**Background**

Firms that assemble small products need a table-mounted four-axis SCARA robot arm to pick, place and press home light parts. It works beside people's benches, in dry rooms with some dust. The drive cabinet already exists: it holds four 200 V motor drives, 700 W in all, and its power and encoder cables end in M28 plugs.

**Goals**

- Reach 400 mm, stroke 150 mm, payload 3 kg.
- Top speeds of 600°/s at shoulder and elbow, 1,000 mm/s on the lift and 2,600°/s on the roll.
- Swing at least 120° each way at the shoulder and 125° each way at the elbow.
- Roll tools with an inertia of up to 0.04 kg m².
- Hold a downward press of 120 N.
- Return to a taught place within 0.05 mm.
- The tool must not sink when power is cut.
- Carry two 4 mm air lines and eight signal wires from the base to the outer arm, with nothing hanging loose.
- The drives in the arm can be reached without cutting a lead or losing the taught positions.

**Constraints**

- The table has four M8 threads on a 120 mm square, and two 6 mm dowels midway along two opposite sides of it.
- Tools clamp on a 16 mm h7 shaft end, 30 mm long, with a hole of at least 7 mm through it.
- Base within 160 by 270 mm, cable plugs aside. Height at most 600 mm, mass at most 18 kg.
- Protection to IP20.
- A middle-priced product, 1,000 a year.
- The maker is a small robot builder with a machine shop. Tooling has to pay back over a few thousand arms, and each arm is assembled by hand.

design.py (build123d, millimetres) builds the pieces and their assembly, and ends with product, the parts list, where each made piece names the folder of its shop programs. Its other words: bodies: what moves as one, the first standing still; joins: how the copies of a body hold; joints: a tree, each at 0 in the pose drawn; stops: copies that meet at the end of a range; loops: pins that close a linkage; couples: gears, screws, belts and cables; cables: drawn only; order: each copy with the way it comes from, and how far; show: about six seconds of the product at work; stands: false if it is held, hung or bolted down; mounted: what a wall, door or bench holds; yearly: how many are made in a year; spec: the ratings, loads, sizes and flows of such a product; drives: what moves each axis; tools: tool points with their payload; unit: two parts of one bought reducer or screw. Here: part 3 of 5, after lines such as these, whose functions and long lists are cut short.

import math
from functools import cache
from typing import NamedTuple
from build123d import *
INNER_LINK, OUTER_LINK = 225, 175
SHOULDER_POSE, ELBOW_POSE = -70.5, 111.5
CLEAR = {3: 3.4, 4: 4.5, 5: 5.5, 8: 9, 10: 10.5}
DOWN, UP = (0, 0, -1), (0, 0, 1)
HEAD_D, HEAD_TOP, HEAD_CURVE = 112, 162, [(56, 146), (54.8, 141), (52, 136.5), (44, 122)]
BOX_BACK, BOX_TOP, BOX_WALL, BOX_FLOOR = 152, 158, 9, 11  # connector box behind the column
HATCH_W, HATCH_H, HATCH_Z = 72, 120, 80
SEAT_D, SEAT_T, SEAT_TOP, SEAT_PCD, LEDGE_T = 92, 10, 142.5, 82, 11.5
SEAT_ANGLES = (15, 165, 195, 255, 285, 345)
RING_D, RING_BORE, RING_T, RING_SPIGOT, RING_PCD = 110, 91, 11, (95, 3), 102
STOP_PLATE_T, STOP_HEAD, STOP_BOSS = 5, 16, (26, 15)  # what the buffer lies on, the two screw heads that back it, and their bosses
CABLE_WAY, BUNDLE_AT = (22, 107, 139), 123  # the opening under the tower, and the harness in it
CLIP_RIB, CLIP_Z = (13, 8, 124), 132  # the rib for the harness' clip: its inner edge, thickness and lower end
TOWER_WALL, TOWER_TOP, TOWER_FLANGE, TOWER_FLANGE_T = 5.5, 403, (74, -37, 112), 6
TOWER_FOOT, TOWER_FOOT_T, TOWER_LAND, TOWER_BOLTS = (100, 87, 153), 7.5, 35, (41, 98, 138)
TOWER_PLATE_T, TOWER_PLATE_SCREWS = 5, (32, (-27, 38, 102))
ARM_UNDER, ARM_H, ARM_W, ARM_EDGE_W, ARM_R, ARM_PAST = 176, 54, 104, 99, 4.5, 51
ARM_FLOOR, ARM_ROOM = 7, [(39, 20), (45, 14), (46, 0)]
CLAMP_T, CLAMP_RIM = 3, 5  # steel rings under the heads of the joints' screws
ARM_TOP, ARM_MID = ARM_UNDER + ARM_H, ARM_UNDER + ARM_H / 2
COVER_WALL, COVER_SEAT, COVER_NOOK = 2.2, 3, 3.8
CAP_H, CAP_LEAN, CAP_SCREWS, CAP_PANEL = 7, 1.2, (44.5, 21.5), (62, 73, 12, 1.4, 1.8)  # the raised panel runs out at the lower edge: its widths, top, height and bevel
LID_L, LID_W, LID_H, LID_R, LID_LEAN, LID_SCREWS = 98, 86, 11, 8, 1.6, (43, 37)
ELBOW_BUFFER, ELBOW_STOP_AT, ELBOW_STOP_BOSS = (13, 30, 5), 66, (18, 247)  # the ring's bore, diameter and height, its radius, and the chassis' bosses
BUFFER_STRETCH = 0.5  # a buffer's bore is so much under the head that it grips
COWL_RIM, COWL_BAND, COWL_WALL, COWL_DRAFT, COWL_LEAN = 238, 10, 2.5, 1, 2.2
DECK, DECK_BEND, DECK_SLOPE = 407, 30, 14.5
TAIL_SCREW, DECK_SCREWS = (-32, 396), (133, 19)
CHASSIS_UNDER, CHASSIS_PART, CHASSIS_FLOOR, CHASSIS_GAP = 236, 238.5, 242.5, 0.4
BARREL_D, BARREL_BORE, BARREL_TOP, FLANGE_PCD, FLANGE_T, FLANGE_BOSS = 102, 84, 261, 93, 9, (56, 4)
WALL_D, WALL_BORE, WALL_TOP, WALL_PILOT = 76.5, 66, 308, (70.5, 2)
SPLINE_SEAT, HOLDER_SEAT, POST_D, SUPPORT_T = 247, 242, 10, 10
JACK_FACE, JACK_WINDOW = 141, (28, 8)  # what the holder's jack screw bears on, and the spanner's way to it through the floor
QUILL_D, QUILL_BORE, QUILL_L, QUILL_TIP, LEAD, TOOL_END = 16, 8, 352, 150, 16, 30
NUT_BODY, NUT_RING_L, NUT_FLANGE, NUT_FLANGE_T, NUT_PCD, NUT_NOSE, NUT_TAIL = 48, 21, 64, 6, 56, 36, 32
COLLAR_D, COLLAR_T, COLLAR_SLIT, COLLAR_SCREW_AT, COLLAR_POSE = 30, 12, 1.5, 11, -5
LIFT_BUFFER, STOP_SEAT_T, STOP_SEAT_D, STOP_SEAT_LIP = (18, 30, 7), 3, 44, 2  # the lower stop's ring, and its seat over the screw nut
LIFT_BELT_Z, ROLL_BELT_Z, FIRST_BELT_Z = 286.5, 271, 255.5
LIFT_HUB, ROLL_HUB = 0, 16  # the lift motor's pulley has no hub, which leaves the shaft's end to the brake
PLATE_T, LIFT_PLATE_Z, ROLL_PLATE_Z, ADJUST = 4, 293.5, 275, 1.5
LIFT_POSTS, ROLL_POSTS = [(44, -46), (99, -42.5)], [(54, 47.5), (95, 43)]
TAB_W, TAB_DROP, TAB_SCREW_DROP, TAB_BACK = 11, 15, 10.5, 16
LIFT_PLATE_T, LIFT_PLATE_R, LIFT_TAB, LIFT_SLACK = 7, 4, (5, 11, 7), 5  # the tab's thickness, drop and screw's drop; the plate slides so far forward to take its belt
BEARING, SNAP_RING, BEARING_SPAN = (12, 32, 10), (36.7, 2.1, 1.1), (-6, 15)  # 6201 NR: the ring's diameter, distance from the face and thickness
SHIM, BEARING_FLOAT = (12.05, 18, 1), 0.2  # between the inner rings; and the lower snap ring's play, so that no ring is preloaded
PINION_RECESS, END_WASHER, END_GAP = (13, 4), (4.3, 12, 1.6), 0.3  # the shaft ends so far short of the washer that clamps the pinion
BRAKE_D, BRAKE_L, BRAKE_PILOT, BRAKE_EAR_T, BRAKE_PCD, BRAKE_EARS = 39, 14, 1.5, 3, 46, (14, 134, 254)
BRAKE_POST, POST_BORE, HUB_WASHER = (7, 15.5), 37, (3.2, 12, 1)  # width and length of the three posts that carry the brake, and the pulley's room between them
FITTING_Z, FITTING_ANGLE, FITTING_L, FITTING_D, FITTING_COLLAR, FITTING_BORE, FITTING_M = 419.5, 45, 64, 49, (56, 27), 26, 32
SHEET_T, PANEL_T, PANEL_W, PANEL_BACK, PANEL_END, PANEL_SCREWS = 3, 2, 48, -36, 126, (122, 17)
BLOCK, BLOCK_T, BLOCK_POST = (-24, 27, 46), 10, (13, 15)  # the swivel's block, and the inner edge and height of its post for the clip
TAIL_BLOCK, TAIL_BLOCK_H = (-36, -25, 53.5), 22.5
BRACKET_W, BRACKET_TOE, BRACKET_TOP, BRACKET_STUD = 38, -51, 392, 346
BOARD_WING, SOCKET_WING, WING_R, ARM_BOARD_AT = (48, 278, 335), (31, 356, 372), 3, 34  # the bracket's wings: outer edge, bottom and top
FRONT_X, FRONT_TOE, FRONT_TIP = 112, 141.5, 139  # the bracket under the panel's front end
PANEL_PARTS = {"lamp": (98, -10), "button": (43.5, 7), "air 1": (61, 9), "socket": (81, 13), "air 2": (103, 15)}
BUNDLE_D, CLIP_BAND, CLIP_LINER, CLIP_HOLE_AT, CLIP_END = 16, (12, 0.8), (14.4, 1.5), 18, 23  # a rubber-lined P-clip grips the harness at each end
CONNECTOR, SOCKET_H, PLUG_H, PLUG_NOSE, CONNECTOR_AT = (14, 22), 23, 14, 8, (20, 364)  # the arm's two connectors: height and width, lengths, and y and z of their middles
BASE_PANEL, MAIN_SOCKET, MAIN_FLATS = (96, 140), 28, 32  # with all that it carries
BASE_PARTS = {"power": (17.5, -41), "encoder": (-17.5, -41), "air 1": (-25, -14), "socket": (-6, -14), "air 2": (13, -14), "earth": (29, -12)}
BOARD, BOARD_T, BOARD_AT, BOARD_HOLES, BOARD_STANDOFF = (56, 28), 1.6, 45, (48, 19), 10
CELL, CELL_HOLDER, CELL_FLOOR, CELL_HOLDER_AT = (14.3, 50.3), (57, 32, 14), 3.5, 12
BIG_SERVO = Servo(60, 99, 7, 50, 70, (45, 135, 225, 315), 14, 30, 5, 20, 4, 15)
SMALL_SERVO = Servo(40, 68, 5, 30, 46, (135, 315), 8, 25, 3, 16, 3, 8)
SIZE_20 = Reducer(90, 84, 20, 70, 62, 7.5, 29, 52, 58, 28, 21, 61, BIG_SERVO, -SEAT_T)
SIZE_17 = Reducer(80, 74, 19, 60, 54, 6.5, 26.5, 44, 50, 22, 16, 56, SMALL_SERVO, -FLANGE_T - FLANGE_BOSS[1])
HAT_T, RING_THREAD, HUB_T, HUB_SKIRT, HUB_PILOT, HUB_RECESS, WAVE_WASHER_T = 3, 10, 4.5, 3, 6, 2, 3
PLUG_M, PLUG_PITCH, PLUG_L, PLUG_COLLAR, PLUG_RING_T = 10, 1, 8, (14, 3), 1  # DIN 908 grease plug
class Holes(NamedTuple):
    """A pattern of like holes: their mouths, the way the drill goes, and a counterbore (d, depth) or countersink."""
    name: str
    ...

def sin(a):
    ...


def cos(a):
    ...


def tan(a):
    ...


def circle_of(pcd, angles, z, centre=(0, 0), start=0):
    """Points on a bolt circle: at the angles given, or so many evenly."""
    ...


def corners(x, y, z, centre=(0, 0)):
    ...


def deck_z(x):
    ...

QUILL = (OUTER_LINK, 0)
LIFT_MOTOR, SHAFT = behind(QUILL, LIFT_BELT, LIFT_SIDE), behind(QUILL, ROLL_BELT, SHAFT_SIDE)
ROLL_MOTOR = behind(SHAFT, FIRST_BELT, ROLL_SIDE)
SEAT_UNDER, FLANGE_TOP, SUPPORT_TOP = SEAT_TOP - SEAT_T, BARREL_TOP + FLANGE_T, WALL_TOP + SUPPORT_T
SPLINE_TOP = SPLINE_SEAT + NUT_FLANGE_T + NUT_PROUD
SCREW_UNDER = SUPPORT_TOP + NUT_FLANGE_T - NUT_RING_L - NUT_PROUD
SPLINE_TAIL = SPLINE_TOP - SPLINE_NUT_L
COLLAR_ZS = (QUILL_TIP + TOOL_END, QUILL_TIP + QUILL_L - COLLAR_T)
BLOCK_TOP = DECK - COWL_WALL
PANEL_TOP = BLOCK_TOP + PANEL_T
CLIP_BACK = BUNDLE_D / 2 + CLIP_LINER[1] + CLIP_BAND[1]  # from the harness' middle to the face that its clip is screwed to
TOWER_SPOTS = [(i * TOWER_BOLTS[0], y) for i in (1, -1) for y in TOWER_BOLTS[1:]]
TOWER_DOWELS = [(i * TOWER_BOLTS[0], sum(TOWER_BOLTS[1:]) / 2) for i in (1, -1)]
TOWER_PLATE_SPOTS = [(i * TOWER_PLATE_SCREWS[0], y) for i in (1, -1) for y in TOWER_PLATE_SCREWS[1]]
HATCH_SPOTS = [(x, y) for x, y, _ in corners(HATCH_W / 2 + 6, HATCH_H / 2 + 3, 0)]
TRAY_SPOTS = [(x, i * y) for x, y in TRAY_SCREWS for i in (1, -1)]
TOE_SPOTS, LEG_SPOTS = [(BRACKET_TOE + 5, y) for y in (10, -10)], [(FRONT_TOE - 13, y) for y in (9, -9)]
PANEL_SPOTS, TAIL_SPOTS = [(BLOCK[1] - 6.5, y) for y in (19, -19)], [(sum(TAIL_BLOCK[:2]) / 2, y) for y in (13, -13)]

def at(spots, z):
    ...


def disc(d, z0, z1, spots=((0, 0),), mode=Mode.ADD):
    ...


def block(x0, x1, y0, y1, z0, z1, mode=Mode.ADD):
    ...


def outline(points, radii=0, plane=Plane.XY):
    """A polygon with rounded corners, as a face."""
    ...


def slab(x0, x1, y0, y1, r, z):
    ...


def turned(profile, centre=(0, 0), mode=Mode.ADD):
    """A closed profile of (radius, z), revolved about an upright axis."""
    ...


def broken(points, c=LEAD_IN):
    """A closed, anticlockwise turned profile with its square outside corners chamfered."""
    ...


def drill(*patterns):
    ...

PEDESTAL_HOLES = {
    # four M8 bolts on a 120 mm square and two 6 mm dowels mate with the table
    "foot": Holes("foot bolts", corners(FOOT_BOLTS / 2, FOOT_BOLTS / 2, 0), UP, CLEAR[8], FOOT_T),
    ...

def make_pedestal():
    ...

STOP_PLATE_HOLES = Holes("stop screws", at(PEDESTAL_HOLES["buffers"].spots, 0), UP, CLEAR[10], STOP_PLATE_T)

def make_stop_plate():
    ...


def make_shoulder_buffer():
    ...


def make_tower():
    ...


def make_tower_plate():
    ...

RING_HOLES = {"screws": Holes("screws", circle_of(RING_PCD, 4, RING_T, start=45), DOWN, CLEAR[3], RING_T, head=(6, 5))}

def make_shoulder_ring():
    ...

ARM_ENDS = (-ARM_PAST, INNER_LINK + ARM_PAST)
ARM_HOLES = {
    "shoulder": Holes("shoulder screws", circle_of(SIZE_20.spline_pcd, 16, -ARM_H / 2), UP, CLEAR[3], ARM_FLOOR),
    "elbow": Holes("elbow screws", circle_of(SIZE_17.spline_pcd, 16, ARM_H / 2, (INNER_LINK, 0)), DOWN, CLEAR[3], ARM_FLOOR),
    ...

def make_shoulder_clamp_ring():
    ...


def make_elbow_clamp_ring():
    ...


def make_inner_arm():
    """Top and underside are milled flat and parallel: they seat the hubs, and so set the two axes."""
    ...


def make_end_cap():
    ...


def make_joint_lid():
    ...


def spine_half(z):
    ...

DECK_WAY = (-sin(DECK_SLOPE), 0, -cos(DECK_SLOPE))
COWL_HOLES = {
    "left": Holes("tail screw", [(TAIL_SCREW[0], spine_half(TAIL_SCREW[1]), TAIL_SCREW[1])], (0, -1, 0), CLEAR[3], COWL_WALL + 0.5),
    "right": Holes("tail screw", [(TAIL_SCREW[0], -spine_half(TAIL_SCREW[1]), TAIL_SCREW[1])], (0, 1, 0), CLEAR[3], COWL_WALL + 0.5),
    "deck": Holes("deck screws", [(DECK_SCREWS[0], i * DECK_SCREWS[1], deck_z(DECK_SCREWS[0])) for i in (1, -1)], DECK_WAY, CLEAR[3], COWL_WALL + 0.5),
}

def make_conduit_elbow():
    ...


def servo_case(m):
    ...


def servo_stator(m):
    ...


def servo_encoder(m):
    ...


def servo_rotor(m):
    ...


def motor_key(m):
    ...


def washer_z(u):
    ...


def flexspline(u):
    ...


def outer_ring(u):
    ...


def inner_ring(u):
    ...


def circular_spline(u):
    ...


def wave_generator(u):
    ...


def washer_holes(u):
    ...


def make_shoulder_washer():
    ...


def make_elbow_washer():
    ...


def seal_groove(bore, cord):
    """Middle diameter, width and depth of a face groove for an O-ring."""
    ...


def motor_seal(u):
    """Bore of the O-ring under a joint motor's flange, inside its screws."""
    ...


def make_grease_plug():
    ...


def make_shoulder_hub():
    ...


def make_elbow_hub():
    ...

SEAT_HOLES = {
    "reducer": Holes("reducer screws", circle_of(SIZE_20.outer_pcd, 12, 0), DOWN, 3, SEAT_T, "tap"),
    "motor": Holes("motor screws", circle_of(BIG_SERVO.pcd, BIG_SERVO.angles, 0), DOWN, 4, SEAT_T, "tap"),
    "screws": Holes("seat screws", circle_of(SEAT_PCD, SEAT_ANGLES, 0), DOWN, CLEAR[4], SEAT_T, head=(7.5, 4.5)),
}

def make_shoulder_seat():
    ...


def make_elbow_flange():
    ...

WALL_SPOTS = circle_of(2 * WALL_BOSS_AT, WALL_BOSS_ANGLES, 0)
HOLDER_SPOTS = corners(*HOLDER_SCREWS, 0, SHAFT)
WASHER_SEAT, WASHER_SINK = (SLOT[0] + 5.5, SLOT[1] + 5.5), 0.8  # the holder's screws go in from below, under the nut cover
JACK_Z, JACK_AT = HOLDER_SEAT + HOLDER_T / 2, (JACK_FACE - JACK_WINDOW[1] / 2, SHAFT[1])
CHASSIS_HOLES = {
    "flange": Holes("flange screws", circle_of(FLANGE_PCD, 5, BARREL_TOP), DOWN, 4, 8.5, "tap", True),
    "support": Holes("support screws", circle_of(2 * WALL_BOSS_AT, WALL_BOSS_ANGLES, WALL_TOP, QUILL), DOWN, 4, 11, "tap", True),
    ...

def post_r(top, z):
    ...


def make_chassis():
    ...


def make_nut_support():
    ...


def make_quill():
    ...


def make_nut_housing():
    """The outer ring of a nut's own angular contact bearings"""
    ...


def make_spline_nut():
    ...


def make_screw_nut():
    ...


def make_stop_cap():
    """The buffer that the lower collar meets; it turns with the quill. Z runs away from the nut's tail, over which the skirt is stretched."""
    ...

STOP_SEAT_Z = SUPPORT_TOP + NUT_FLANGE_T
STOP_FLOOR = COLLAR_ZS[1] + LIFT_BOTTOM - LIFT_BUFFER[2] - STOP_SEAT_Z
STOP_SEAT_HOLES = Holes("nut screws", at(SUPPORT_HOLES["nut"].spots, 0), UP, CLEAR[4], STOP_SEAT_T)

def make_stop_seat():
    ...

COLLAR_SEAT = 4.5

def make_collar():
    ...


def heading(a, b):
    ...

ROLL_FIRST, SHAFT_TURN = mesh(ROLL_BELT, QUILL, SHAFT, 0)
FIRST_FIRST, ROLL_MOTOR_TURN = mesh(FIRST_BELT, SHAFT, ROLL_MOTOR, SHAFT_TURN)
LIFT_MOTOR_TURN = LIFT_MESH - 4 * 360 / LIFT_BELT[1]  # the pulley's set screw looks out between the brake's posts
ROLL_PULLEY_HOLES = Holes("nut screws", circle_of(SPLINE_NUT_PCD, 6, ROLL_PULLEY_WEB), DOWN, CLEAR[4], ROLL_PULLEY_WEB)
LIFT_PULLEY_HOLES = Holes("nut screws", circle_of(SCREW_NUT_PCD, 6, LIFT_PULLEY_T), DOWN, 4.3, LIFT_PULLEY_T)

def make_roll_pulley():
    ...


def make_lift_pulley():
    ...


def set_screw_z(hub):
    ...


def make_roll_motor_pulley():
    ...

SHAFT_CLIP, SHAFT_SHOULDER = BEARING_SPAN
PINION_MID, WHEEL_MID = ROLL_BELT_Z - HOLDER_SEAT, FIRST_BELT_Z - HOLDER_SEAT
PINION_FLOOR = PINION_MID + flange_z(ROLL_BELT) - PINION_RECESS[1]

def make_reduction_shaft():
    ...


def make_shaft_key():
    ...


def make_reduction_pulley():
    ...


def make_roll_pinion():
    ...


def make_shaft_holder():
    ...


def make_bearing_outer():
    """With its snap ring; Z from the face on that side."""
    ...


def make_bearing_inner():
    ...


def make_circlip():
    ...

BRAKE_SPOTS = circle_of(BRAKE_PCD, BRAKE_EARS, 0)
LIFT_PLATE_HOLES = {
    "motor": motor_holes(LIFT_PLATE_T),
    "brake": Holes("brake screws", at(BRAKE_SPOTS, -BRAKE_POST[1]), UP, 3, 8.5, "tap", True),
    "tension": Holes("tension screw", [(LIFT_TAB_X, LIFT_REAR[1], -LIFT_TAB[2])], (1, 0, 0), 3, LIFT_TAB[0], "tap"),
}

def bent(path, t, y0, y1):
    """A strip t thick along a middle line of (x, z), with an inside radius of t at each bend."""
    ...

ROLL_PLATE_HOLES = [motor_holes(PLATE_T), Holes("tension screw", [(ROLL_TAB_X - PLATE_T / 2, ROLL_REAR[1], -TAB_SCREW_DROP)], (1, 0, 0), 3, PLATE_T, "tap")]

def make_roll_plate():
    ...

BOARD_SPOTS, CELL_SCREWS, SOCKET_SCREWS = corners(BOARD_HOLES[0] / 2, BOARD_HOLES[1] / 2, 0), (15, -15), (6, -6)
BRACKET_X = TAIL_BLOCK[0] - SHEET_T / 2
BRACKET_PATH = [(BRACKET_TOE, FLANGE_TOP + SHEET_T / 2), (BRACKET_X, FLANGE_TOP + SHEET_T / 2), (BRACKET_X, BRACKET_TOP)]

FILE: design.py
BRACKET_BACK, BACKUP_Z = BRACKET_X - SHEET_T / 2, sum(BOARD_WING[1:]) / 2
BRACKET_EARTH, BRACKET_SPOTS = (BRACKET_BACK, 0, BRACKET_STUD), [(BRACKET_BACK, y, BRACKET_TOP - 5) for y in (10, -10)]
SOCKET_SPOTS = [(BRACKET_BACK, i * CONNECTOR_AT[0] + y, CONNECTOR_AT[1]) for i in (1, -1) for y in SOCKET_SCREWS]
STANDOFF_SPOTS = [(BRACKET_BACK, ARM_BOARD_AT + y, BACKUP_Z + z) for z, y, _ in BOARD_SPOTS]
BRACKET_WINGS = [(0, *BOARD_WING), (-SOCKET_WING[0], *SOCKET_WING)]
BRACKET_HOLES = [Holes("foot screws", at(TOE_SPOTS, FLANGE_TOP), UP, CLEAR[4], SHEET_T), Holes("block screws and earth stud", [*BRACKET_SPOTS, BRACKET_EARTH], (1, 0, 0), CLEAR[4], SHEET_T),
                 Holes("socket and board screws", SOCKET_SPOTS + STANDOFF_SPOTS, (1, 0, 0), CLEAR[3], SHEET_T),
                 Holes("cell holder screws", [(BRACKET_BACK, 0, BACKUP_Z + z) for z in CELL_SCREWS], (1, 0, 0), 3, SHEET_T, "tap")]


def make_conduit_bracket():
    """Stays on the arm: it carries the two sockets, and the cells and board that back up the arm's three encoders."""
    with BuildPart() as bracket:
        bent(BRACKET_PATH, SHEET_T, -BRACKET_W / 2, BRACKET_W / 2)
        for y0, y1, z0, z1 in BRACKET_WINGS:
            extrude(outline([(y0, z0), (y1, z0), (y1, z1), (y0, z1)], WING_R, Plane.YZ.offset(BRACKET_BACK)), amount=SHEET_T)
        drill(*BRACKET_HOLES)
    return bracket.part


TAIL_HOLES = {
    "bracket": Holes("bracket screws", [(TAIL_BLOCK[0], y, z - BLOCK_TOP) for _, y, z in BRACKET_SPOTS], (1, 0, 0), 4, TAIL_BLOCK[1] - TAIL_BLOCK[0], "tap"),
    "panel": Holes("panel screws", at(TAIL_SPOTS, 0), DOWN, 3, 7.5, "tap", True),
    "left": Holes("cowl screw", [(TAIL_SCREW[0], TAIL_BLOCK[2] / 2, TAIL_SCREW[1] - BLOCK_TOP)], (0, -1, 0), 3, 6.5, "tap", True),
    "right": Holes("cowl screw", [(TAIL_SCREW[0], -TAIL_BLOCK[2] / 2, TAIL_SCREW[1] - BLOCK_TOP)], (0, 1, 0), 3, 6.5, "tap", True),
}


def make_tail_block():
    """Stays on the arm, and takes the rear screws of cowl and user panel."""
    with BuildPart() as piece:
        block(*TAIL_BLOCK[:2], -TAIL_BLOCK[2] / 2, TAIL_BLOCK[2] / 2, -TAIL_BLOCK_H, 0)
        drill(*TAIL_HOLES.values())
    return piece.part


ARM_CLIP_Z = -BLOCK_T - BLOCK_POST[1] / 2
BLOCK_HOLES = {
    "swivel": Holes("swivel thread", [(0, 0, 0)], DOWN, FITTING_M, BLOCK_T, "tap"),  # M32 x 1.5 conduit thread
    "panel": Holes("panel screws", at(PANEL_SPOTS, 0), DOWN, 3, BLOCK_T, "tap"),
    "clip": Holes("clip screw", [(-CLIP_BACK, CLIP_HOLE_AT, ARM_CLIP_Z)], (-1, 0, 0), 4, -CLIP_BACK - BLOCK[0], "tap"),
}


def block_plan():
    return slab(BLOCK[0], BLOCK[1], -BLOCK[2] / 2, BLOCK[2] / 2, [4, 4, 4, 0], 0)


def make_swivel_block():
    with BuildPart() as piece:
        extrude(block_plan(), amount=-BLOCK_T)
        block(BLOCK[0], -CLIP_BACK, BLOCK_POST[0], BLOCK[2] / 2, -BLOCK_T - BLOCK_POST[1], -BLOCK_T)
        drill(*BLOCK_HOLES.values())
    return piece.part


def under_deck(x, down):
    """The height at x of what lies so far under the deck's slope."""
    return deck_z(x) - down / cos(DECK_SLOPE)


def on_panel(x, y):
    """A place on the user panel's slope, Z pointing out."""
    return Plane((x, y, under_deck(x, DECK - PANEL_TOP)), (cos(DECK_SLOPE), 0, -sin(DECK_SLOPE)), (sin(DECK_SLOPE), 0, cos(DECK_SLOPE)))


def sunk(spots, down):
    return [tuple(Vector(p) + Vector(DECK_WAY) * down) for p in spots]


PANEL_DOWN = COWL_WALL - PANEL_T / 2
PANEL_PATH = [(PANEL_BACK, DECK - PANEL_DOWN), (DECK_BEND - PANEL_DOWN * tan(DECK_SLOPE / 2), DECK - PANEL_DOWN), (PANEL_END, under_deck(PANEL_END, PANEL_DOWN))]
NOSE_SPOTS = [tuple(on_panel(PANEL_SCREWS[0], i * PANEL_SCREWS[1]).origin) for i in (1, -1)]
PANEL_HOLES = [Holes("swivel", [(0, 0, PANEL_TOP)], DOWN, FITTING_M + 0.5, PANEL_T), Holes("block screws", at(PANEL_SPOTS + TAIL_SPOTS, PANEL_TOP), DOWN, CLEAR[3], PANEL_T),
               Holes("fittings", [tuple(on_panel(*p).origin) for p in PANEL_PARTS.values()], DECK_WAY, 12.3, PANEL_T), Holes("front screws", NOSE_SPOTS, DECK_WAY, CLEAR[3], PANEL_T)]


def make_user_panel():
    with BuildPart() as panel:
        bent(PANEL_PATH, PANEL_T, -PANEL_W / 2, PANEL_W / 2)
        drill(*PANEL_HOLES)
    return panel.part


FRONT_DOWN = COWL_WALL + SHEET_T / 2
FRONT_PATH = [(FRONT_TOE, SUPPORT_TOP + SHEET_T / 2), (FRONT_X, SUPPORT_TOP + SHEET_T / 2), (FRONT_X, under_deck(FRONT_X, FRONT_DOWN)), (FRONT_TIP, under_deck(FRONT_TIP, FRONT_DOWN))]
FRONT_HOLES = [Holes("foot screws", at(LEG_SPOTS, SUPPORT_TOP), UP, CLEAR[4], SHEET_T),
               Holes("driver's way in", [(x + 0.4, y, under_deck(x + 0.4, COWL_WALL)) for x, y in LEG_SPOTS], DECK_WAY, 8, SHEET_T),
               Holes("panel and cowl screws", sunk(NOSE_SPOTS, PANEL_T) + sunk(COWL_HOLES["deck"].spots, COWL_WALL), DECK_WAY, 3, SHEET_T, "tap")]


def make_front_bracket():
    """Stays on the arm, and takes the front screws of cowl and user panel."""
    with BuildPart() as bracket:
        bent(FRONT_PATH, SHEET_T, -PANEL_W / 2, PANEL_W / 2)
        drill(*FRONT_HOLES)
    return bracket.part


BASE_PANEL_HOLES = [Holes("panel screws", at(HATCH_SPOTS, 0), UP, CLEAR[4], SHEET_T), Holes("board screws", [(x, y + BOARD_AT, 0) for x, y, _ in BOARD_SPOTS], UP, CLEAR[3], SHEET_T),
                    Holes("main sockets", at([BASE_PARTS["power"], BASE_PARTS["encoder"]], 0), UP, MAIN_SOCKET + 0.3, SHEET_T),
                    Holes("user fittings", at([BASE_PARTS[n] for n in ("air 1", "air 2", "socket")], 0), UP, 12.3, SHEET_T),
                    Holes("earth stud", at([BASE_PARTS["earth"]], 0), UP, CLEAR[4], SHEET_T), Holes("cell holder screws", [(x, CELL_HOLDER_AT, 0) for x in CELL_SCREWS], UP, 3, SHEET_T, "tap")]


def base_panel_plan():
    return slab(-BASE_PANEL[0] / 2, BASE_PANEL[0] / 2, -BASE_PANEL[1] / 2, BASE_PANEL[1] / 2, 4, 0)


def make_base_panel():
    with BuildPart() as panel:
        extrude(base_panel_plan(), amount=SHEET_T)
        drill(*BASE_PANEL_HOLES)
    return panel.part


def make_battery_board():
    with BuildPart() as board:
        block(-BOARD[0] / 2, BOARD[0] / 2, -BOARD[1] / 2, BOARD[1] / 2, 0, BOARD_T)
        disc(3.2, 0, BOARD_T, BOARD_SPOTS, Mode.SUBTRACT)
    return board.part

# ---------------------------------------------------------------- Panel fittings (Z = 0 on the panel's outer face) and standard parts
FITTING_BACK, AIR_TOP, WASHER_T, SPRING_T, NUT_T = 11, 7.5, 0.8, 0.9, 3.2
LUG_PALM, LUG_TUBE, LUG_L = (8, 1.6), (4.2, 2.6, 7), 14  # a ring terminal; its length is from the stud


def hexagon(flats, z0, z1, mode=Mode.ADD):
    extrude(outline([p[:2] for p in circle_of(flats / cos(30), 6, 0)], 0, Plane.XY.offset(z0)), amount=z1 - z0, mode=mode)


def make_air_coupling():
    with BuildPart() as coupling:
        hexagon(14, 0, 4)
        disc(12, -FITTING_BACK, AIR_TOP - 1)
        disc(4, -FITTING_BACK, AIR_TOP, mode=Mode.SUBTRACT)
        turned([(0, 0), (4.5, 0), (4.5, 2), (3.5, 2), (3.5, AIR_TOP), (0, AIR_TOP)], mode=Mode.SUBTRACT)
    return coupling.part


def make_release_ring():
    with BuildPart() as ring:
        turned([(2.5, 0), (4.5, 0), (4.5, 2), (3.5, 2), (3.5, AIR_TOP), (6, AIR_TOP), (6, AIR_TOP + 2.5), (2.5, AIR_TOP + 2.5)])
    return ring.part


def make_lamp():
    with BuildPart() as lamp:
        turned([(0, -FITTING_BACK), (6, -FITTING_BACK), (6, 0), (11, 0), (11, 2.5), (0, 2.5)])
    return lamp.part


def make_lamp_dome():
    with BuildPart() as dome:
        revolve(outline([(0, 2.5), (11, 2.5), (11, 14.5), (0, 14.5)], [0, 0, 10.5, 0], Plane.XZ), Axis.Z)
    return dome.part


def make_button():
    with BuildPart() as button:
        turned([(0, -FITTING_BACK), (6, -FITTING_BACK), (6, 0), (7, 0), (7, 4), (0, 4)])
    return button.part


def make_button_cap():
    with BuildPart() as cap:
        revolve(outline([(0, 4), (6, 4), (6, 7.5), (0, 7.5)], [0, 0, 1.5, 0], Plane.XZ), Axis.Z)
    return cap.part


def socket(m, flats, nose, *rings):
    """A keyed circular socket, with rings (diameter, ways) of contacts."""
    with BuildPart() as shell:
        hexagon(flats, 0, 3)
        disc(m, -FITTING_BACK, nose)
        disc(m - 3, 2, nose, mode=Mode.SUBTRACT)
        block(m / 2 - 2.5, m / 2 - 1, -0.7, 0.7, 2, nose - 1)
        for d, ways in rings:
            disc(1, 2, nose - 2, circle_of(d, ways, 0, start=180 / ways))
    return shell.part


def make_user_socket():
    return socket(12, 14, 9, (6, 8))


def make_power_socket():
    return socket(MAIN_SOCKET, MAIN_FLATS, 14, (19, 16), (10, 8))


def make_encoder_socket():
    return socket(MAIN_SOCKET, MAIN_FLATS, 14, (19, 17), (10, 9))


def nut(m, flats, t):
    with BuildPart() as piece:
        hexagon(flats, 0, t)
        disc(m, 0, t, mode=Mode.SUBTRACT)
    return piece.part


def make_standoff():
    return nut(3, 5.5, BOARD_STANDOFF)


def make_cell_holder():
    length, width, high = CELL_HOLDER
    with BuildPart() as holder:
        block(-length / 2, length / 2, -width / 2, width / 2, 0, high)
        block(-CELL[1] / 2, CELL[1] / 2, -CELL[0] - 0.3, CELL[0] + 0.3, CELL_FLOOR, high, Mode.SUBTRACT)
        drill(Holes("screws", [(x, 0, CELL_FLOOR) for x in CELL_SCREWS], DOWN, CLEAR[3], CELL_FLOOR, sink=7.72))
    return holder.part


def make_cell():
    with BuildPart() as cell:
        disc(CELL[0], 0, CELL[1] - 1.2)
        disc(5, 0, CELL[1])
    return cell.part


def arm_socket(key):
    """Z from its mouth, X toward its catch; the key's side tells the two apart."""
    top, half = CONNECTOR[0] / 2, CONNECTOR[1] / 2
    with BuildPart() as shell:
        block(-top, top, -half, half, -SOCKET_H, 0)
        block(1.2 - top, top - 1.2, 1.2 - half, half - 1.2, -PLUG_NOSE, 0, Mode.SUBTRACT)
        block(-top, 2.2 - top, key - 1, key + 1, -PLUG_NOSE, 0)
        extrude(outline([(top, -4), (top + 0.7, -4), (top + 0.7, -3.4), (top, -1.5)], 0, Plane.XZ), amount=4, both=True)  # catch
        drill(Holes("inserts", [(0, y, -SOCKET_H) for y in SOCKET_SCREWS], UP, 3, 6.5))
    return shell.part


def arm_plug(key):
    """Its latch rocks on a web: a thumb on the raised tail lifts the hook."""
    top, half = CONNECTOR[0] / 2, CONNECTOR[1] / 2
    latch = [(0, 6), (0, 5), (0.8, 5), (0.8, -4.05), (0.1, -4.05), (0.1, -4.6), (0.8, -6.5), (1.8, -6.5), (1.8, 6), (4, PLUG_H), (3, PLUG_H), (0.8, 6)]
    with BuildPart() as shell:
        block(-top, top, -half, half, 0, PLUG_H)
        block(1.3 - top, top - 1.3, 1.3 - half, half - 1.3, 0.1 - PLUG_NOSE, 0)
        block(-top, 2.3 - top, key - 1.1, key + 1.1, -PLUG_NOSE, 0, Mode.SUBTRACT)
        extrude(outline([(top + x, z) for x, z in latch], 0, Plane.XZ), amount=4, both=True)
    return shell.part


def make_earth_lug():
    (width, t), (tube, bore, barrel) = LUG_PALM, LUG_TUBE
    with BuildPart() as lug:
        extrude(outline([(-width / 2, -width / 2), (width / 2, -width / 2), (LUG_L - barrel + 1, -1.5), (LUG_L - barrel + 1, 1.5), (width / 2, width / 2), (-width / 2, width / 2)], [3.9, 0, 0, 0, 0, 3.9]), amount=t)
        disc(4.3, 0, t, mode=Mode.SUBTRACT)
        with BuildSketch(Plane((LUG_L, 0, tube / 2 + 0.1), z_dir=(-1, 0, 0))):
            Circle(tube / 2)
            Circle(bore / 2, mode=Mode.SUBTRACT)
        extrude(amount=barrel)
    return lug.part


def o_ring(bore, cord):
    with BuildPart() as ring:
        Torus((bore + cord) / 2, cord / 2)
    return ring.part


def plain_ring(bore, d, t):
    with BuildPart() as ring:
        turned([(bore / 2, 0), (d / 2, 0), (d / 2, t), (bore / 2, t)])
    return ring.part


CLIP_LEGS = 2 * CLIP_BAND[1] + 0.2


def make_clip_band():
    """The lower leg lies on Z = 0, the harness runs along Y, and the screw is at +X."""
    width, t = CLIP_BAND
    r, bend, upper = CLIP_BACK - t / 2, 1.5 + t / 2, CLIP_LEGS - t / 2
    fall = math.degrees(math.asin((CLIP_BACK - upper - bend) / (r + bend)))
    knee = (r + bend) * cos(fall)
    with BuildPart() as band:
        with BuildLine(Plane.XZ) as path:
            Line((CLIP_END, t / 2), (0, t / 2))
            CenterArc((0, CLIP_BACK), r, -90, -270 - fall)
            CenterArc((knee, upper + bend), bend, 180 - fall, 90 + fall)
            Line((knee, upper), (CLIP_END, upper))
        with BuildSketch(Plane((CLIP_END, 0, t / 2), (0, 1, 0), (-1, 0, 0))):
            Rectangle(width, t)
        sweep(path=path.line)
        disc(4.3, -1, CLIP_LEGS + 1, [(CLIP_HOLE_AT, 0)], Mode.SUBTRACT)
    return band.part


def make_clip_liner():
    (width, t), (wide, thick) = CLIP_BAND, CLIP_LINER
    with BuildPart() as liner:
        with BuildSketch(Plane.YZ) as channel:  # its lips go round the band's edges
            with Locations((0, (t + thick - 0.8) / 2)):
                Rectangle(wide, t + thick + 0.8)
            with Locations((0, t / 2)):
                Rectangle(width + 0.1, t + 0.1, mode=Mode.SUBTRACT)
            with Locations((0, -0.5)):
                Rectangle(width - 4, 1.2, mode=Mode.SUBTRACT)
        extrude(amount=8)
        revolve(channel.sketch, axis=Axis((0, 0, CLIP_BACK), (0, 1, 0)), revolution_arc=300)
        split(bisect_by=Plane.XY)
    return liner.part


def make_dowel():
    with BuildPart() as pin:
        turned(broken([(0, 0), (2.5, 0), (2.5, 12), (0, 12)]))
    return pin.part


SCREW_HEADS = {"ISO4762": {3: (5.5, 3, 2.5), 4: (7, 4, 3), 5: (8.5, 5, 4), 8: (13, 8, 6), 10: (16, 10, 8)}, "DIN7984": {8: (13, 5, 5)},
               "ISO7380": {3: (5.7, 1.65, 2), 4: (7.6, 2.2, 2.5)}, "ISO10642": {3: (6.72, 1.86, 2)}, "ISO4026": {4: (4, 0, 2)}}
HEXAGON_HEAD = 2


def hexagon_bolt(m, length):
    with BuildPart() as bolt:
        turned([(0, -length), (0.38 * m, -length), (m / 2, 0.12 * m - length), (m / 2, 0), (0, 0)])
        hexagon(5.5, 0, HEXAGON_HEAD)
    return bolt.part


@cache
def screw(name):
    kind, size = name.split(" M")
    m, length = (int(n) for n in size.split("x"))
    if kind == "ISO4017":
        return hexagon_bolt(m, length)
    d, high, key = SCREW_HEADS[kind][m]
    cap = [(m / 2, 0), (d / 2, 0), (d / 2, 0.9 * high), (0.45 * d, high)]
    head = {"ISO4762": cap, "DIN7984": cap, "ISO7380": [(m / 2, 0), (d / 2, 0), (d / 2, 0.15 * high), (0.42 * d, 0.6 * high), (0.24 * d, high)],
            "ISO10642": [(m / 2, -high), (d / 2, 0)], "ISO4026": [(m / 2, 0)]}[kind]
    top = head[-1][1]
    with BuildPart() as piece:
        turned([(0, -length), (0.38 * m, -length), (m / 2, 0.12 * m - length), *head, (0, top)])
        hexagon(key, top - 0.42 * m, top, Mode.SUBTRACT)
    return piece.part


# ---------------------------------------------------------------- Where the pieces stand
FLIP, TABLE = Rot(180, 0, 0), Location()
INNER = Rot(0, 0, SHOULDER_POSE - 90)
ELBOW = INNER * Pos(INNER_LINK, 0, 0)
OUTER = ELBOW * Rot(0, 0, ELBOW_POSE)
NOSE = OUTER * Pos(*QUILL)
ARM = INNER * Pos(0, 0, ARM_MID)
CAPS = [ARM * Plane((x, 0, 0), (0, way, 0), (way, 0, 0)).location for x, way in zip(ARM_ENDS, (-1, 1))]
LIDS = [INNER * Pos(0, 0, ARM_TOP), ELBOW * Pos(0, 0, ARM_UNDER) * FLIP]
ARCH = INNER * Pos(0, 0, FITTING_Z)

# Each reducer has the frame of its seat, of its output, and of its motor.
J1_SEAT, J1_OUTPUT = Pos(0, 0, SEAT_TOP), INNER * Pos(0, 0, SEAT_TOP)
J2_SEAT, J2_OUTPUT = OUTER * Pos(0, 0, BARREL_TOP) * FLIP, ELBOW * Pos(0, 0, BARREL_TOP) * FLIP
J1_INPUT = J1_SEAT * Rot(0, 0, 90)
J1_MOTOR, J2_MOTOR = J1_INPUT * Pos(0, 0, SIZE_20.servo_z), J2_SEAT * Pos(0, 0, SIZE_17.servo_z)
J1_WASHER, J2_WASHER = J1_INPUT * Pos(0, 0, washer_z(SIZE_20)), J2_SEAT * Pos(0, 0, washer_z(SIZE_17))
J1_HUB, J2_HUB = J1_OUTPUT * Pos(0, 0, SIZE_20.length), J2_OUTPUT * Pos(0, 0, SIZE_17.length)
PORTS = [hub * Pos(0, 0, HUB_T + HUB_PILOT) for hub in (J1_HUB, J2_HUB)]
J1_CLAMP, J2_CLAMP = (hub * Pos(0, 0, HUB_T + ARM_FLOOR) for hub in (J1_HUB, J2_HUB))

J3_PLATE, J4_PLATE = OUTER * Pos(*LIFT_MOTOR, LIFT_PLATE_Z), OUTER * Pos(*ROLL_MOTOR, ROLL_PLATE_Z)
J3_FACE, J4_FACE = J3_PLATE * Pos(0, 0, LIFT_PLATE_T), J4_PLATE * Pos(0, 0, PLATE_T)
J3_MOTOR, J4_MOTOR = (face * Rot(0, 180, 0) for face in (J3_FACE, J4_FACE))
J3_ROTOR, J4_ROTOR = J3_FACE * Rot(0, 0, LIFT_MOTOR_TURN) * FLIP, J4_FACE * Rot(0, 0, ROLL_MOTOR_TURN) * FLIP
J3_PULLEY, J4_PULLEY = J3_ROTOR * Pos(0, 0, LIFT_PLATE_Z + LIFT_PLATE_T - LIFT_BELT_Z), J4_ROTOR * Pos(0, 0, ROLL_PLATE_Z + PLATE_T - FIRST_BELT_Z)
BRAKE, HUB_SEAT = J3_PLATE * Pos(0, 0, -BRAKE_POST[1]), J3_ROTOR * Pos(0, 0, SMALL_SERVO.shaft_l)
HOLDER = OUTER * Pos(*SHAFT, HOLDER_SEAT)
PINION = HOLDER * Rot(0, 0, SHAFT_TURN)
BEARINGS = [HOLDER * Pos(0, 0, SHAFT_CLIP), HOLDER * Pos(0, 0, SHAFT_SHOULDER) * FLIP]

SPLINE_NUT, SCREW_NUT = NOSE * Pos(0, 0, SPLINE_SEAT), NOSE * Pos(0, 0, SUPPORT_TOP)
ROLL_PULLEY, LIFT_PULLEY = NOSE * Pos(0, 0, SPLINE_TOP), NOSE * Pos(0, 0, SCREW_UNDER) * FLIP
COLLARS = [NOSE * Pos(0, 0, z) * Rot(0, 0, COLLAR_POSE) for z in COLLAR_ZS]
STOP_CAP, STOP_SEAT = NOSE * Pos(0, 0, SPLINE_TAIL) * FLIP, NOSE * Pos(0, 0, STOP_SEAT_Z)
NUT_COVER = NOSE * Pos(0, 0, CHASSIS_UNDER) * FLIP

HATCH = Plane((0, BOX_BACK, HATCH_Z), (-1, 0, 0), (0, 1, 0)).location
ON_BASE = {name: HATCH * Pos(*spot, SHEET_T) for name, spot in BASE_PARTS.items()}
ON_DECK = {name: OUTER * on_panel(*spot).location for name, spot in PANEL_PARTS.items()}
AIR = [ON_BASE["air 1"], ON_BASE["air 2"], ON_DECK["air 1"], ON_DECK["air 2"]]
MAIN_SOCKETS = [ON_BASE[name] * Rot(0, 0, 30) for name in ("power", "encoder")]
BOARDS = [HATCH * Pos(0, BOARD_AT, -BOARD_STANDOFF) * Rot(0, 180, 0), OUTER * Plane((TAIL_BLOCK[0] + BOARD_STANDOFF, ARM_BOARD_AT, BACKUP_Z), UP, (1, 0, 0)).location]
CELL_HOLDERS = [HATCH * Pos(0, CELL_HOLDER_AT, 0) * Rot(0, 180, 0), OUTER * Plane((BRACKET_BACK, 0, BACKUP_Z), UP, (-1, 0, 0)).location]
BEHIND_PANEL, BEHIND_DECK = Pos(0, 0, -SHEET_T) * FLIP, Pos(0, 0, -PANEL_T) * FLIP
CLIPS = [Plane((0, BUNDLE_AT - CLIP_BACK, CLIP_Z), (1, 0, 0), (0, 1, 0)).location, OUTER * Plane((-CLIP_BACK, 0, BLOCK_TOP + ARM_CLIP_Z), (0, 1, 0), (1, 0, 0)).location]
CLIP_SEATS = [clip * Pos(CLIP_HOLE_AT, 0, CLIP_LEGS) for clip in CLIPS]
POWER_JOINT, ENCODER_JOINT = (OUTER * Plane((TAIL_BLOCK[0] + SOCKET_H, i * CONNECTOR_AT[0], CONNECTOR_AT[1]), UP, (1, 0, 0)).location for i in (-1, 1))

# Each earth terminal takes one lug. A stud is held by its own nut; every nut and screw has a spring washer.
EARTH_STUDS = [ON_BASE["earth"] * Rot(0, 0, -82), OUTER * Plane(BRACKET_EARTH, (0, -1, 0), (-1, 0, 0)).location]
STUD_STACKS = [stud * BEHIND_PANEL * Pos(0, 0, z) for stud in EARTH_STUDS for z in (0, SPRING_T + NUT_T + LUG_PALM[1])]
EARTH_LUGS = [*(Plane(p, (1, 0, 0), (0, 1, 0)).location for p in PEDESTAL_HOLES["earth"].spots), *(stack * Pos(0, 0, SPRING_T + NUT_T) for stack in STUD_STACKS[::2])]
EARTH_WASHERS = [lug * Pos(0, 0, LUG_PALM[1]) for lug in EARTH_LUGS[:3]]
SPRING_WASHERS = [*(washer * Pos(0, 0, WASHER_T) for washer in EARTH_WASHERS), *STUD_STACKS]


def seats(frame, spots, way=DOWN):
    """Places for screws whose heads bear at these spots and whose shanks point that way."""
    return [frame * Plane(p, z_dir=-Vector(way)).location for p in spots]


def reducer_seats(u, seat, output, washer):
    return (seats(seat, circle_of(u.outer_pcd, 12, u.outer_t)), seats(output, circle_of(u.spline_pcd, 16, u.length + HUB_T + ARM_FLOOR + CLAMP_T)),
            seats(washer, washer_holes(u).spots), seats(washer, [(0, 0, WAVE_WASHER_T)]))


def motor_seats(m, frame):
    return seats(frame, circle_of(m.pcd, m.angles, -m.flange_t), UP)


TENSION_L = 20
TABS = [*seats(J3_PLATE, LIFT_PLATE_HOLES["tension"].spots, (1, 0, 0)), *seats(J4_PLATE, ROLL_PLATE_HOLES[1].spots, (1, 0, 0))]
TENSION_SEATS = [tab * Pos(0, 0, TENSION_L + post_r(0, -drop - 1.2) - TAB_BACK - t) for tab, t, drop in zip(TABS, (LIFT_TAB[0], PLATE_T), (LIFT_TAB[2], TAB_SCREW_DROP))]
WASHERS = {"Holder washer": seats(OUTER, at(HOLDER_SPOTS, CHASSIS_UNDER + WASHER_SINK), UP), "Roll plate washer": seats(OUTER, at(ROLL_POSTS, ROLL_PLATE_Z + PLATE_T)),
           "Lift plate washer": seats(OUTER, at(LIFT_POSTS, LIFT_PLATE_Z + LIFT_PLATE_T))}
J1_SCREWS, J2_SCREWS = reducer_seats(SIZE_20, J1_SEAT, J1_OUTPUT, J1_WASHER), reducer_seats(SIZE_17, J2_SEAT, J2_OUTPUT, J2_WASHER)
TAIL_SEAT = spine_half(TAIL_SCREW[1] - 2)
# Screws in the joints, drives and stops are class 12.9 (M3 2 N m, M4 4 N m), those with low or button heads 10.9; all but those in covers and earth terminals go in with threadlocker.
SCREWS = {  # size, the body that they move with, and their places
    "Shoulder motor screw": ("ISO4762 M4x16", "base", motor_seats(BIG_SERVO, J1_MOTOR)),
    "Seat screw": ("ISO4762 M4x12", "base", seats(J1_SEAT, circle_of(SEAT_PCD, SEAT_ANGLES, -SEAT_HOLES["screws"].head[1]))),
    "Shoulder reducer screw": ("ISO4762 M3x25", "base", J1_SCREWS[0]),
    "Shoulder output screw": ("ISO4762 M3x30", "inner arm", J1_SCREWS[1]),
    "Shoulder washer screw": ("ISO4762 M3x10", "shoulder rotor", J1_SCREWS[2]),
    "Shoulder shaft screw": ("ISO4762 M4x12", "shoulder rotor", J1_SCREWS[3]),
    "Ring screw": ("ISO4762 M3x12", "base", seats(TABLE, at(PEDESTAL_HOLES["ring"].spots, HEAD_TOP + RING_T - RING_HOLES["screws"].head[1]))),
    "Tower screw": ("ISO4762 M5x16", "base", seats(TABLE, at(TOWER_SPOTS, BOX_TOP + TOWER_FOOT_T))),
    "Tower plate screw": ("ISO10642 M3x10", "base", seats(TABLE, at(TOWER_PLATE_SPOTS, TOWER_TOP + TOWER_PLATE_T - 0.04))),
    "Base panel screw": ("ISO4762 M4x10", "base", seats(HATCH, at(HATCH_SPOTS, SHEET_T))),
    "Standoff screw": ("ISO7380 M3x8", "base", seats(HATCH * Pos(0, BOARD_AT), at(BOARD_SPOTS, SHEET_T))),
    "Board screw": ("ISO7380 M3x6", "base", seats(BOARDS[0], at(BOARD_SPOTS, BOARD_T))),
    "Cell holder screw": ("ISO10642 M3x6", "base", seats(CELL_HOLDERS[0], [(x, 0, CELL_FLOOR - 0.5) for x in CELL_SCREWS])),
    "Arm standoff screw": ("ISO7380 M3x8", "outer arm", seats(OUTER, STANDOFF_SPOTS, (1, 0, 0))),
    "Arm board screw": ("ISO7380 M3x6", "outer arm", seats(BOARDS[1], at(BOARD_SPOTS, BOARD_T))),
    "Arm cell holder screw": ("ISO10642 M3x6", "outer arm", seats(CELL_HOLDERS[1], [(x, 0, CELL_FLOOR - 0.5) for x in CELL_SCREWS])),
    "Earth stud": ("ISO4762 M4x16", "base", EARTH_STUDS[:1]),
    "Arm earth stud": ("ISO4762 M4x16", "outer arm", EARTH_STUDS[1:]),
    "Pedestal earth screw": ("ISO4762 M4x12", "base", [washer * Pos(0, 0, SPRING_T) for washer in SPRING_WASHERS[:3]]),
    "Base clip screw": ("ISO4762 M4x12", "base", [CLIP_SEATS[0] * Pos(0, 0, WASHER_T)]),
    "Arm clip screw": ("ISO4762 M4x12", "outer arm", [CLIP_SEATS[1] * Pos(0, 0, WASHER_T)]),
    "Shoulder stop screw": ("ISO4762 M10x20", "base", seats(TABLE, at(STOP_PLATE_HOLES.spots, BOX_TOP + STOP_PLATE_T))),
    "Elbow buffer screw": ("DIN7984 M8x16", "inner arm", seats(ARM, ARM_HOLES["buffer"].spots)),
    "Stop stud": ("ISO4762 M8x16", "inner arm", seats(ARM, ARM_HOLES["stud"].spots, UP)),
    "Rear cap screw": ("ISO4762 M3x8", "inner arm", seats(CAPS[0], corners(*CAP_SCREWS, COVER_SEAT))),
    "Front cap screw": ("ISO4762 M3x8", "inner arm", seats(CAPS[1], corners(*CAP_SCREWS, COVER_SEAT))),
    "Top lid screw": ("ISO4762 M3x8", "inner arm", seats(LIDS[0], corners(*LID_SCREWS, COVER_SEAT))),
    "Bottom lid screw": ("ISO4762 M3x8", "inner arm", seats(LIDS[1], corners(*LID_SCREWS, COVER_SEAT))),
    "Elbow motor screw": ("ISO4762 M4x12", "outer arm", motor_seats(SMALL_SERVO, J2_MOTOR)),
    "Elbow reducer screw": ("ISO4762 M3x25", "outer arm", J2_SCREWS[0]),
    "Elbow output screw": ("ISO4762 M3x30", "inner arm", J2_SCREWS[1]),
    "Elbow washer screw": ("ISO4762 M3x10", "elbow rotor", J2_SCREWS[2]),
    "Elbow shaft screw": ("ISO4762 M3x10", "elbow rotor", J2_SCREWS[3]),
    "Flange screw": ("ISO4762 M4x16", "outer arm", seats(OUTER, circle_of(FLANGE_PCD, 5, FLANGE_TOP))),
    "Elbow stop screw": ("DIN7984 M8x10", "outer arm", seats(OUTER, CHASSIS_HOLES["stops"].spots, UP)),
    "Spline nut screw": ("ISO4762 M4x16", "outer arm", seats(SPLINE_NUT, circle_of(NUT_PCD, 6, NUT_FLANGE_T))),
    "Roll pulley screw": ("ISO4762 M4x10", "spline nut", seats(ROLL_PULLEY, ROLL_PULLEY_HOLES.spots)),
    "Lift pulley screw": ("ISO4762 M4x20", "screw nut", seats(LIFT_PULLEY, LIFT_PULLEY_HOLES.spots)),
    "Support screw": ("ISO4762 M4x20", "outer arm", seats(NOSE, at(WALL_SPOTS, SUPPORT_TOP))),
    "Screw nut screw": ("ISO4762 M4x20", "outer arm", seats(STOP_SEAT, at(STOP_SEAT_HOLES.spots, STOP_SEAT_T))),
    "Collar screw": ("ISO4762 M3x12", "quill", [p for c in COLLARS for p in seats(c, [(COLLAR_SCREW_AT, COLLAR_SEAT, COLLAR_T / 2)], (0, -1, 0))]),
    "Pinion screw": ("ISO7380 M4x10", "reduction shaft", [PINION * Pos(0, 0, PINION_FLOOR + END_WASHER[2])]),
    "Holder jack screw": ("ISO4017 M3x10", "outer arm", seats(OUTER, [(JACK_FACE - HEXAGON_HEAD, SHAFT[1], JACK_Z)], (-1, 0, 0))),
    "Holder screw": ("ISO7380 M4x12", "outer arm", [p * Pos(0, 0, WASHER_T) for p in WASHERS["Holder washer"]]),
    "Roll plate screw": ("ISO4762 M4x12", "outer arm", [p * Pos(0, 0, WASHER_T) for p in WASHERS["Roll plate washer"]]),
    "Lift plate screw": ("ISO4762 M4x16", "outer arm", [p * Pos(0, 0, WASHER_T) for p in WASHERS["Lift plate washer"]]),
    "Lift motor screw": ("ISO4762 M4x12", "outer arm", motor_seats(SMALL_SERVO, J3_MOTOR)),
    "Roll motor screw": ("ISO4762 M4x10", "outer arm", motor_seats(SMALL_SERVO, J4_MOTOR)),
    "Lift set screw": ("ISO4026 M4x4", "lift rotor", seats(J3_PULLEY, [(0, SMALL_SERVO.shaft / 2 + 4, set_screw_z(LIFT_HUB))], (0, -1, 0))),
    "Roll set screw": ("ISO4026 M4x4", "roll rotor", seats(J4_PULLEY, [(0, SMALL_SERVO.shaft / 2 + 4, set_screw_z(ROLL_HUB))], (0, -1, 0))),
    "Lift tension screw": (f"ISO4017 M3x{TENSION_L}", "outer arm", TENSION_SEATS[:1]),
    "Roll tension screw": (f"ISO4017 M3x{TENSION_L}", "outer arm", TENSION_SEATS[1:]),
    "Hub screw": ("ISO4762 M3x8", "lift rotor", [HUB_SEAT * Pos(0, 0, HUB_WASHER[2])]),
    "Brake screw": ("ISO7380 M3x10", "outer arm", seats(BRAKE, at(BRAKE_SPOTS, -BRAKE_EAR_T), UP)),
    "Block screw": ("ISO7380 M4x12", "outer arm", seats(OUTER, BRACKET_SPOTS, (1, 0, 0))),
    "Bracket screw": ("ISO4762 M4x10", "outer arm", seats(OUTER, at(TOE_SPOTS, FLANGE_TOP + SHEET_T))),
    "Panel top screw": ("ISO7380 M3x8", "outer arm", seats(OUTER, at(PANEL_SPOTS, PANEL_TOP))),
    "Panel tail screw": ("ISO7380 M3x8", "outer arm", seats(OUTER, at(TAIL_SPOTS, PANEL_TOP))),
    "Panel nose screw": ("ISO7380 M3x6", "outer arm", seats(OUTER, NOSE_SPOTS, DECK_WAY)),
    "Front bracket screw": ("ISO4762 M4x10", "outer arm", seats(OUTER, at(LEG_SPOTS, SUPPORT_TOP + SHEET_T))),
    "Socket screw": ("ISO4762 M3x8", "outer arm", seats(OUTER, SOCKET_SPOTS, (1, 0, 0))),
    "Cowl tail screw": ("ISO7380 M3x8", "outer arm", [p for i in (1, -1) for p in seats(OUTER, [(TAIL_SCREW[0], i * TAIL_SEAT, TAIL_SCREW[1])], (0, -i, 0))]),
    "Cowl deck screw": ("ISO7380 M3x6", "outer arm", seats(OUTER, COWL_HOLES["deck"].spots, DECK_WAY)),
    "Nut cover screw": ("ISO7380 M3x8", "outer arm", seats(NUT_COVER, at(TRAY_SPOTS, COVER_SEAT))),
}


def screwed(name):
    size, _, places = SCREWS[name]
    return [(place, screw(size)) for place in places]


def belt_place(driven, driver, z):
    return OUTER * Pos(*driven, z) * Rot(0, 0, heading(driven, driver))


def seal_place(frame, cord, way):
    return frame * Pos(0, 0, way * seal_groove(0, cord)[2] / 2)


if __name__ == "__main__":
    end_cap, joint_lid, conduit_elbow, collar, nut_housing = make_end_cap(), make_joint_lid(), make_conduit_elbow(), make_collar(), make_nut_housing()
    case, stator, encoder, rotor, key = (part(SMALL_SERVO) for part in (servo_case, servo_stator, servo_encoder, servo_rotor, motor_key))
    bearing_outer, bearing_inner, washer, dowel = make_bearing_outer(), make_bearing_inner(), plain_ring(4.3, 9, WASHER_T), make_dowel()
    air_coupling, release_ring, user_socket, standoff, cell = make_air_coupling(), make_release_ring(), make_user_socket(), make_standoff(), make_cell()
    stud_nut, small_nut, large_nut, lock_nut = nut(8, 13, 6.8), nut(12, 14, 2), nut(MAIN_SOCKET, MAIN_FLATS, 4), nut(3, 5.5, 2.4)
    earth_nut, grease_plug, plug_ring = nut(4, 7, NUT_T), make_grease_plug(), plain_ring(PLUG_M + 0.2, PLUG_COLLAR[0], PLUG_RING_T)
    clip_band, clip_liner, earth_lug, spring_washer = make_clip_band(), make_clip_liner(), make_earth_lug(), plain_ring(4.1, 7.6, SPRING_T)
    battery_board, cell_holder = make_battery_board(), make_cell_holder()
    assembly = Compound(children=[
        TABLE * make_pedestal(),  # Pedestal-1
        TABLE * make_tower(),  # Tower-1
        Pos(0, 0, TOWER_TOP) * make_tower_plate(),  # Tower plate-1
        Pos(0, 0, HEAD_TOP) * make_shoulder_ring(),  # Shoulder ring-1
        *[Pos(x, y, BOX_TOP - PEDESTAL_HOLES["dowels"].depth) * dowel for x, y in TOWER_DOWELS],  # Dowel
        Pos(0, 0, BOX_TOP) * make_stop_plate(),  # Stop plate-1

        Pos(0, 0, BOX_TOP + STOP_PLATE_T) * make_shoulder_buffer(),  # Shoulder buffer-1
        HATCH * make_base_panel(),  # Base panel-1
        MAIN_SOCKETS[0] * make_power_socket(),  # Power socket-1
        MAIN_SOCKETS[1] * make_encoder_socket(),  # Encoder socket-1
        *[place * BEHIND_PANEL * large_nut for place in MAIN_SOCKETS],  # Socket nut
        *[place * user_socket for place in (ON_BASE["socket"], ON_DECK["socket"])],  # User socket
        *[place * air_coupling for place in AIR],  # Air coupling
        *[place * release_ring for place in AIR],  # Release ring
        *[ON_BASE[name] * BEHIND_PANEL * small_nut for name in ("air 1", "socket", "air 2")],  # Base panel nut
        *[stack * Pos(0, 0, SPRING_T) * earth_nut for stack in STUD_STACKS],  # Earth nut
        *[place * earth_lug for place in EARTH_LUGS],  # Earth lug
        *[place * washer for place in EARTH_WASHERS],  # Earth washer
        *[place * spring_washer for place in SPRING_WASHERS],  # Spring washer
        *[place * clip_band for place in CLIPS],  # Clip band
        *[place * clip_liner for place in CLIPS],  # Clip liner
        *[place * washer for place in CLIP_SEATS],  # Clip washer
        *[place * Pos(x, y, -BOARD_STANDOFF) * standoff for place in BOARDS for x, y, _ in BOARD_SPOTS],  # Standoff
        *[place * battery_board for place in BOARDS],  # Battery board
        *[place * cell_holder for place in CELL_HOLDERS],  # Cell holder
        *[place * Pos(-CELL[1] / 2, i * (CELL[0] / 2 + 0.3), CELL_FLOOR + CELL[0] / 2) * Rot(0, 90, 0) * cell for place in CELL_HOLDERS for i in (1, -1)],  # Cell

        J1_SEAT * make_shoulder_seat(),  # Shoulder seat-1
        J1_MOTOR * servo_case(BIG_SERVO),  # Shoulder motor case-1
        J1_MOTOR * servo_stator(BIG_SERVO),  # Shoulder stator-1
        J1_MOTOR * servo_encoder(BIG_SERVO),  # Shoulder encoder-1
        J1_MOTOR * servo_rotor(BIG_SERVO),  # Shoulder rotor-1
        J1_MOTOR * motor_key(BIG_SERVO),  # Shoulder key-1
        seal_place(J1_MOTOR, 1.5, 1) * o_ring(motor_seal(SIZE_20), 1.5),  # Shoulder motor seal-1
        seal_place(J1_SEAT, 1.5, -1) * o_ring(SIZE_20.seal, 1.5),  # Shoulder seat seal-1
        J1_SEAT * flexspline(SIZE_20),  # Shoulder flexspline-1
        J1_SEAT * outer_ring(SIZE_20),  # Shoulder outer ring-1
        J1_OUTPUT * inner_ring(SIZE_20),  # Shoulder inner ring-1
        J1_OUTPUT * circular_spline(SIZE_20),  # Shoulder circular spline-1
        J1_INPUT * wave_generator(SIZE_20),  # Shoulder wave generator-1
        J1_WASHER * make_shoulder_washer(),  # Shoulder washer-1
        seal_place(J1_HUB, 1, 1) * o_ring(SIZE_20.cup + 2, 1),  # Shoulder hub seal-1
        J1_HUB * make_shoulder_hub(),  # Shoulder hub-1

        ARM * make_inner_arm(),  # Inner arm-1
        *[place * end_cap for place in CAPS],  # End cap
        *[place * joint_lid for place in LIDS],  # Joint lid
        J1_CLAMP * make_shoulder_clamp_ring(),  # Shoulder clamp ring-1
        J2_CLAMP * make_elbow_clamp_ring(),  # Elbow clamp ring-1
        ARM * Pos(*ARM_HOLES["buffer"].spots[0]) * plain_ring(ELBOW_BUFFER[0] - BUFFER_STRETCH, *ELBOW_BUFFER[1:]),  # Elbow buffer-1
        *[SCREWS[name][2][0] * Pos(0, 0, -ARM_FLOOR) * FLIP * stud_nut for name in ("Stop stud", "Elbow buffer screw")],  # Stud nut

        OUTER * make_chassis(),  # Chassis-1
        J2_SEAT * make_elbow_flange(),  # Elbow flange-1
        *[place * case for place in (J2_MOTOR, J3_MOTOR, J4_MOTOR)],  # Motor case
        *[place * stator for place in (J2_MOTOR, J3_MOTOR, J4_MOTOR)],  # Stator
        *[place * encoder for place in (J2_MOTOR, J3_MOTOR, J4_MOTOR)],  # Encoder
        *[place * rotor for place in (J2_MOTOR, J3_ROTOR, J4_ROTOR)],  # Rotor
        *[place * key for place in (J2_MOTOR, J3_ROTOR, J4_ROTOR)],  # Motor key
        seal_place(J2_MOTOR, 1.5, 1) * o_ring(motor_seal(SIZE_17), 1.5),  # Elbow motor seal-1
        seal_place(J2_SEAT, 1.5, -1) * o_ring(SIZE_17.seal, 1.5),  # Elbow seat seal-1
        J2_SEAT * flexspline(SIZE_17),  # Elbow flexspline-1
        J2_SEAT * outer_ring(SIZE_17),  # Elbow outer ring-1
        J2_OUTPUT * inner_ring(SIZE_17),  # Elbow inner ring-1
        J2_OUTPUT * circular_spline(SIZE_17),  # Elbow circular spline-1
        J2_SEAT * wave_generator(SIZE_17),  # Elbow wave generator-1
        J2_WASHER * make_elbow_washer(),  # Elbow washer-1
        seal_place(J2_HUB, 1, 1) * o_ring(SIZE_17.cup + 2, 1),  # Elbow hub seal-1
        J2_HUB * make_elbow_hub(),  # Elbow hub-1
        *[port * plug_ring for port in PORTS],  # Plug ring
        *[port * Pos(0, 0, PLUG_RING_T) * grease_plug for port in PORTS],  # Grease plug

        SPLINE_NUT * nut_housing,  # Spline nut housing-1
        SPLINE_NUT * make_spline_nut(),  # Spline nut-1
        ROLL_PULLEY * make_roll_pulley(),  # Roll pulley-1
        NOSE * Pos(0, 0, WALL_TOP) * make_nut_support(),  # Nut support-1
        SCREW_NUT * Rot(0, 0, 30) * nut_housing,  # Screw nut housing-1
        SCREW_NUT * make_screw_nut(),  # Screw nut-1
        STOP_CAP * make_stop_cap(),  # Stop cap-1
        STOP_SEAT * make_stop_seat(),  # Stop seat-1
        STOP_SEAT * Pos(0, 0, STOP_FLOOR) * plain_ring(LIFT_BUFFER[0], LIFT_BUFFER[1] + BUFFER_STRETCH, LIFT_BUFFER[2]),  # Lift buffer-1
        LIFT_PULLEY * make_lift_pulley(),  # Lift pulley-1
        NOSE * Pos(0, 0, QUILL_TIP) * make_quill(),  # Quill-1
        *[place * collar for place in COLLARS],  # Collar

        HOLDER * make_shaft_holder(),  # Shaft holder-1
        *[place * bearing_outer for place in BEARINGS],  # Bearing outer ring
        *[place * bearing_inner for place in BEARINGS],  # Bearing inner ring
        PINION * Pos(0, 0, SHAFT_CLIP + BEARING[2]) * plain_ring(*SHIM),  # Bearing shim-1
        PINION * make_reduction_shaft(),  # Reduction shaft-1
        PINION * make_shaft_key(),  # Shaft key-1
        PINION * make_reduction_pulley(),  # Reduction pulley-1
        PINION * Pos(0, 0, SHAFT_CLIP) * make_circlip(),  # Circlip-1
        PINION * Pos(0, 0, PINION_MID) * make_roll_pinion(),  # Roll pinion-1
        PINION * Pos(0, 0, PINION_FLOOR) * plain_ring(*END_WASHER),  # Pinion washer-1
        J4_PLATE * make_roll_plate(),  # Roll plate-1
        J4_PULLEY * make_roll_motor_pulley(),  # Roll motor pulley-1
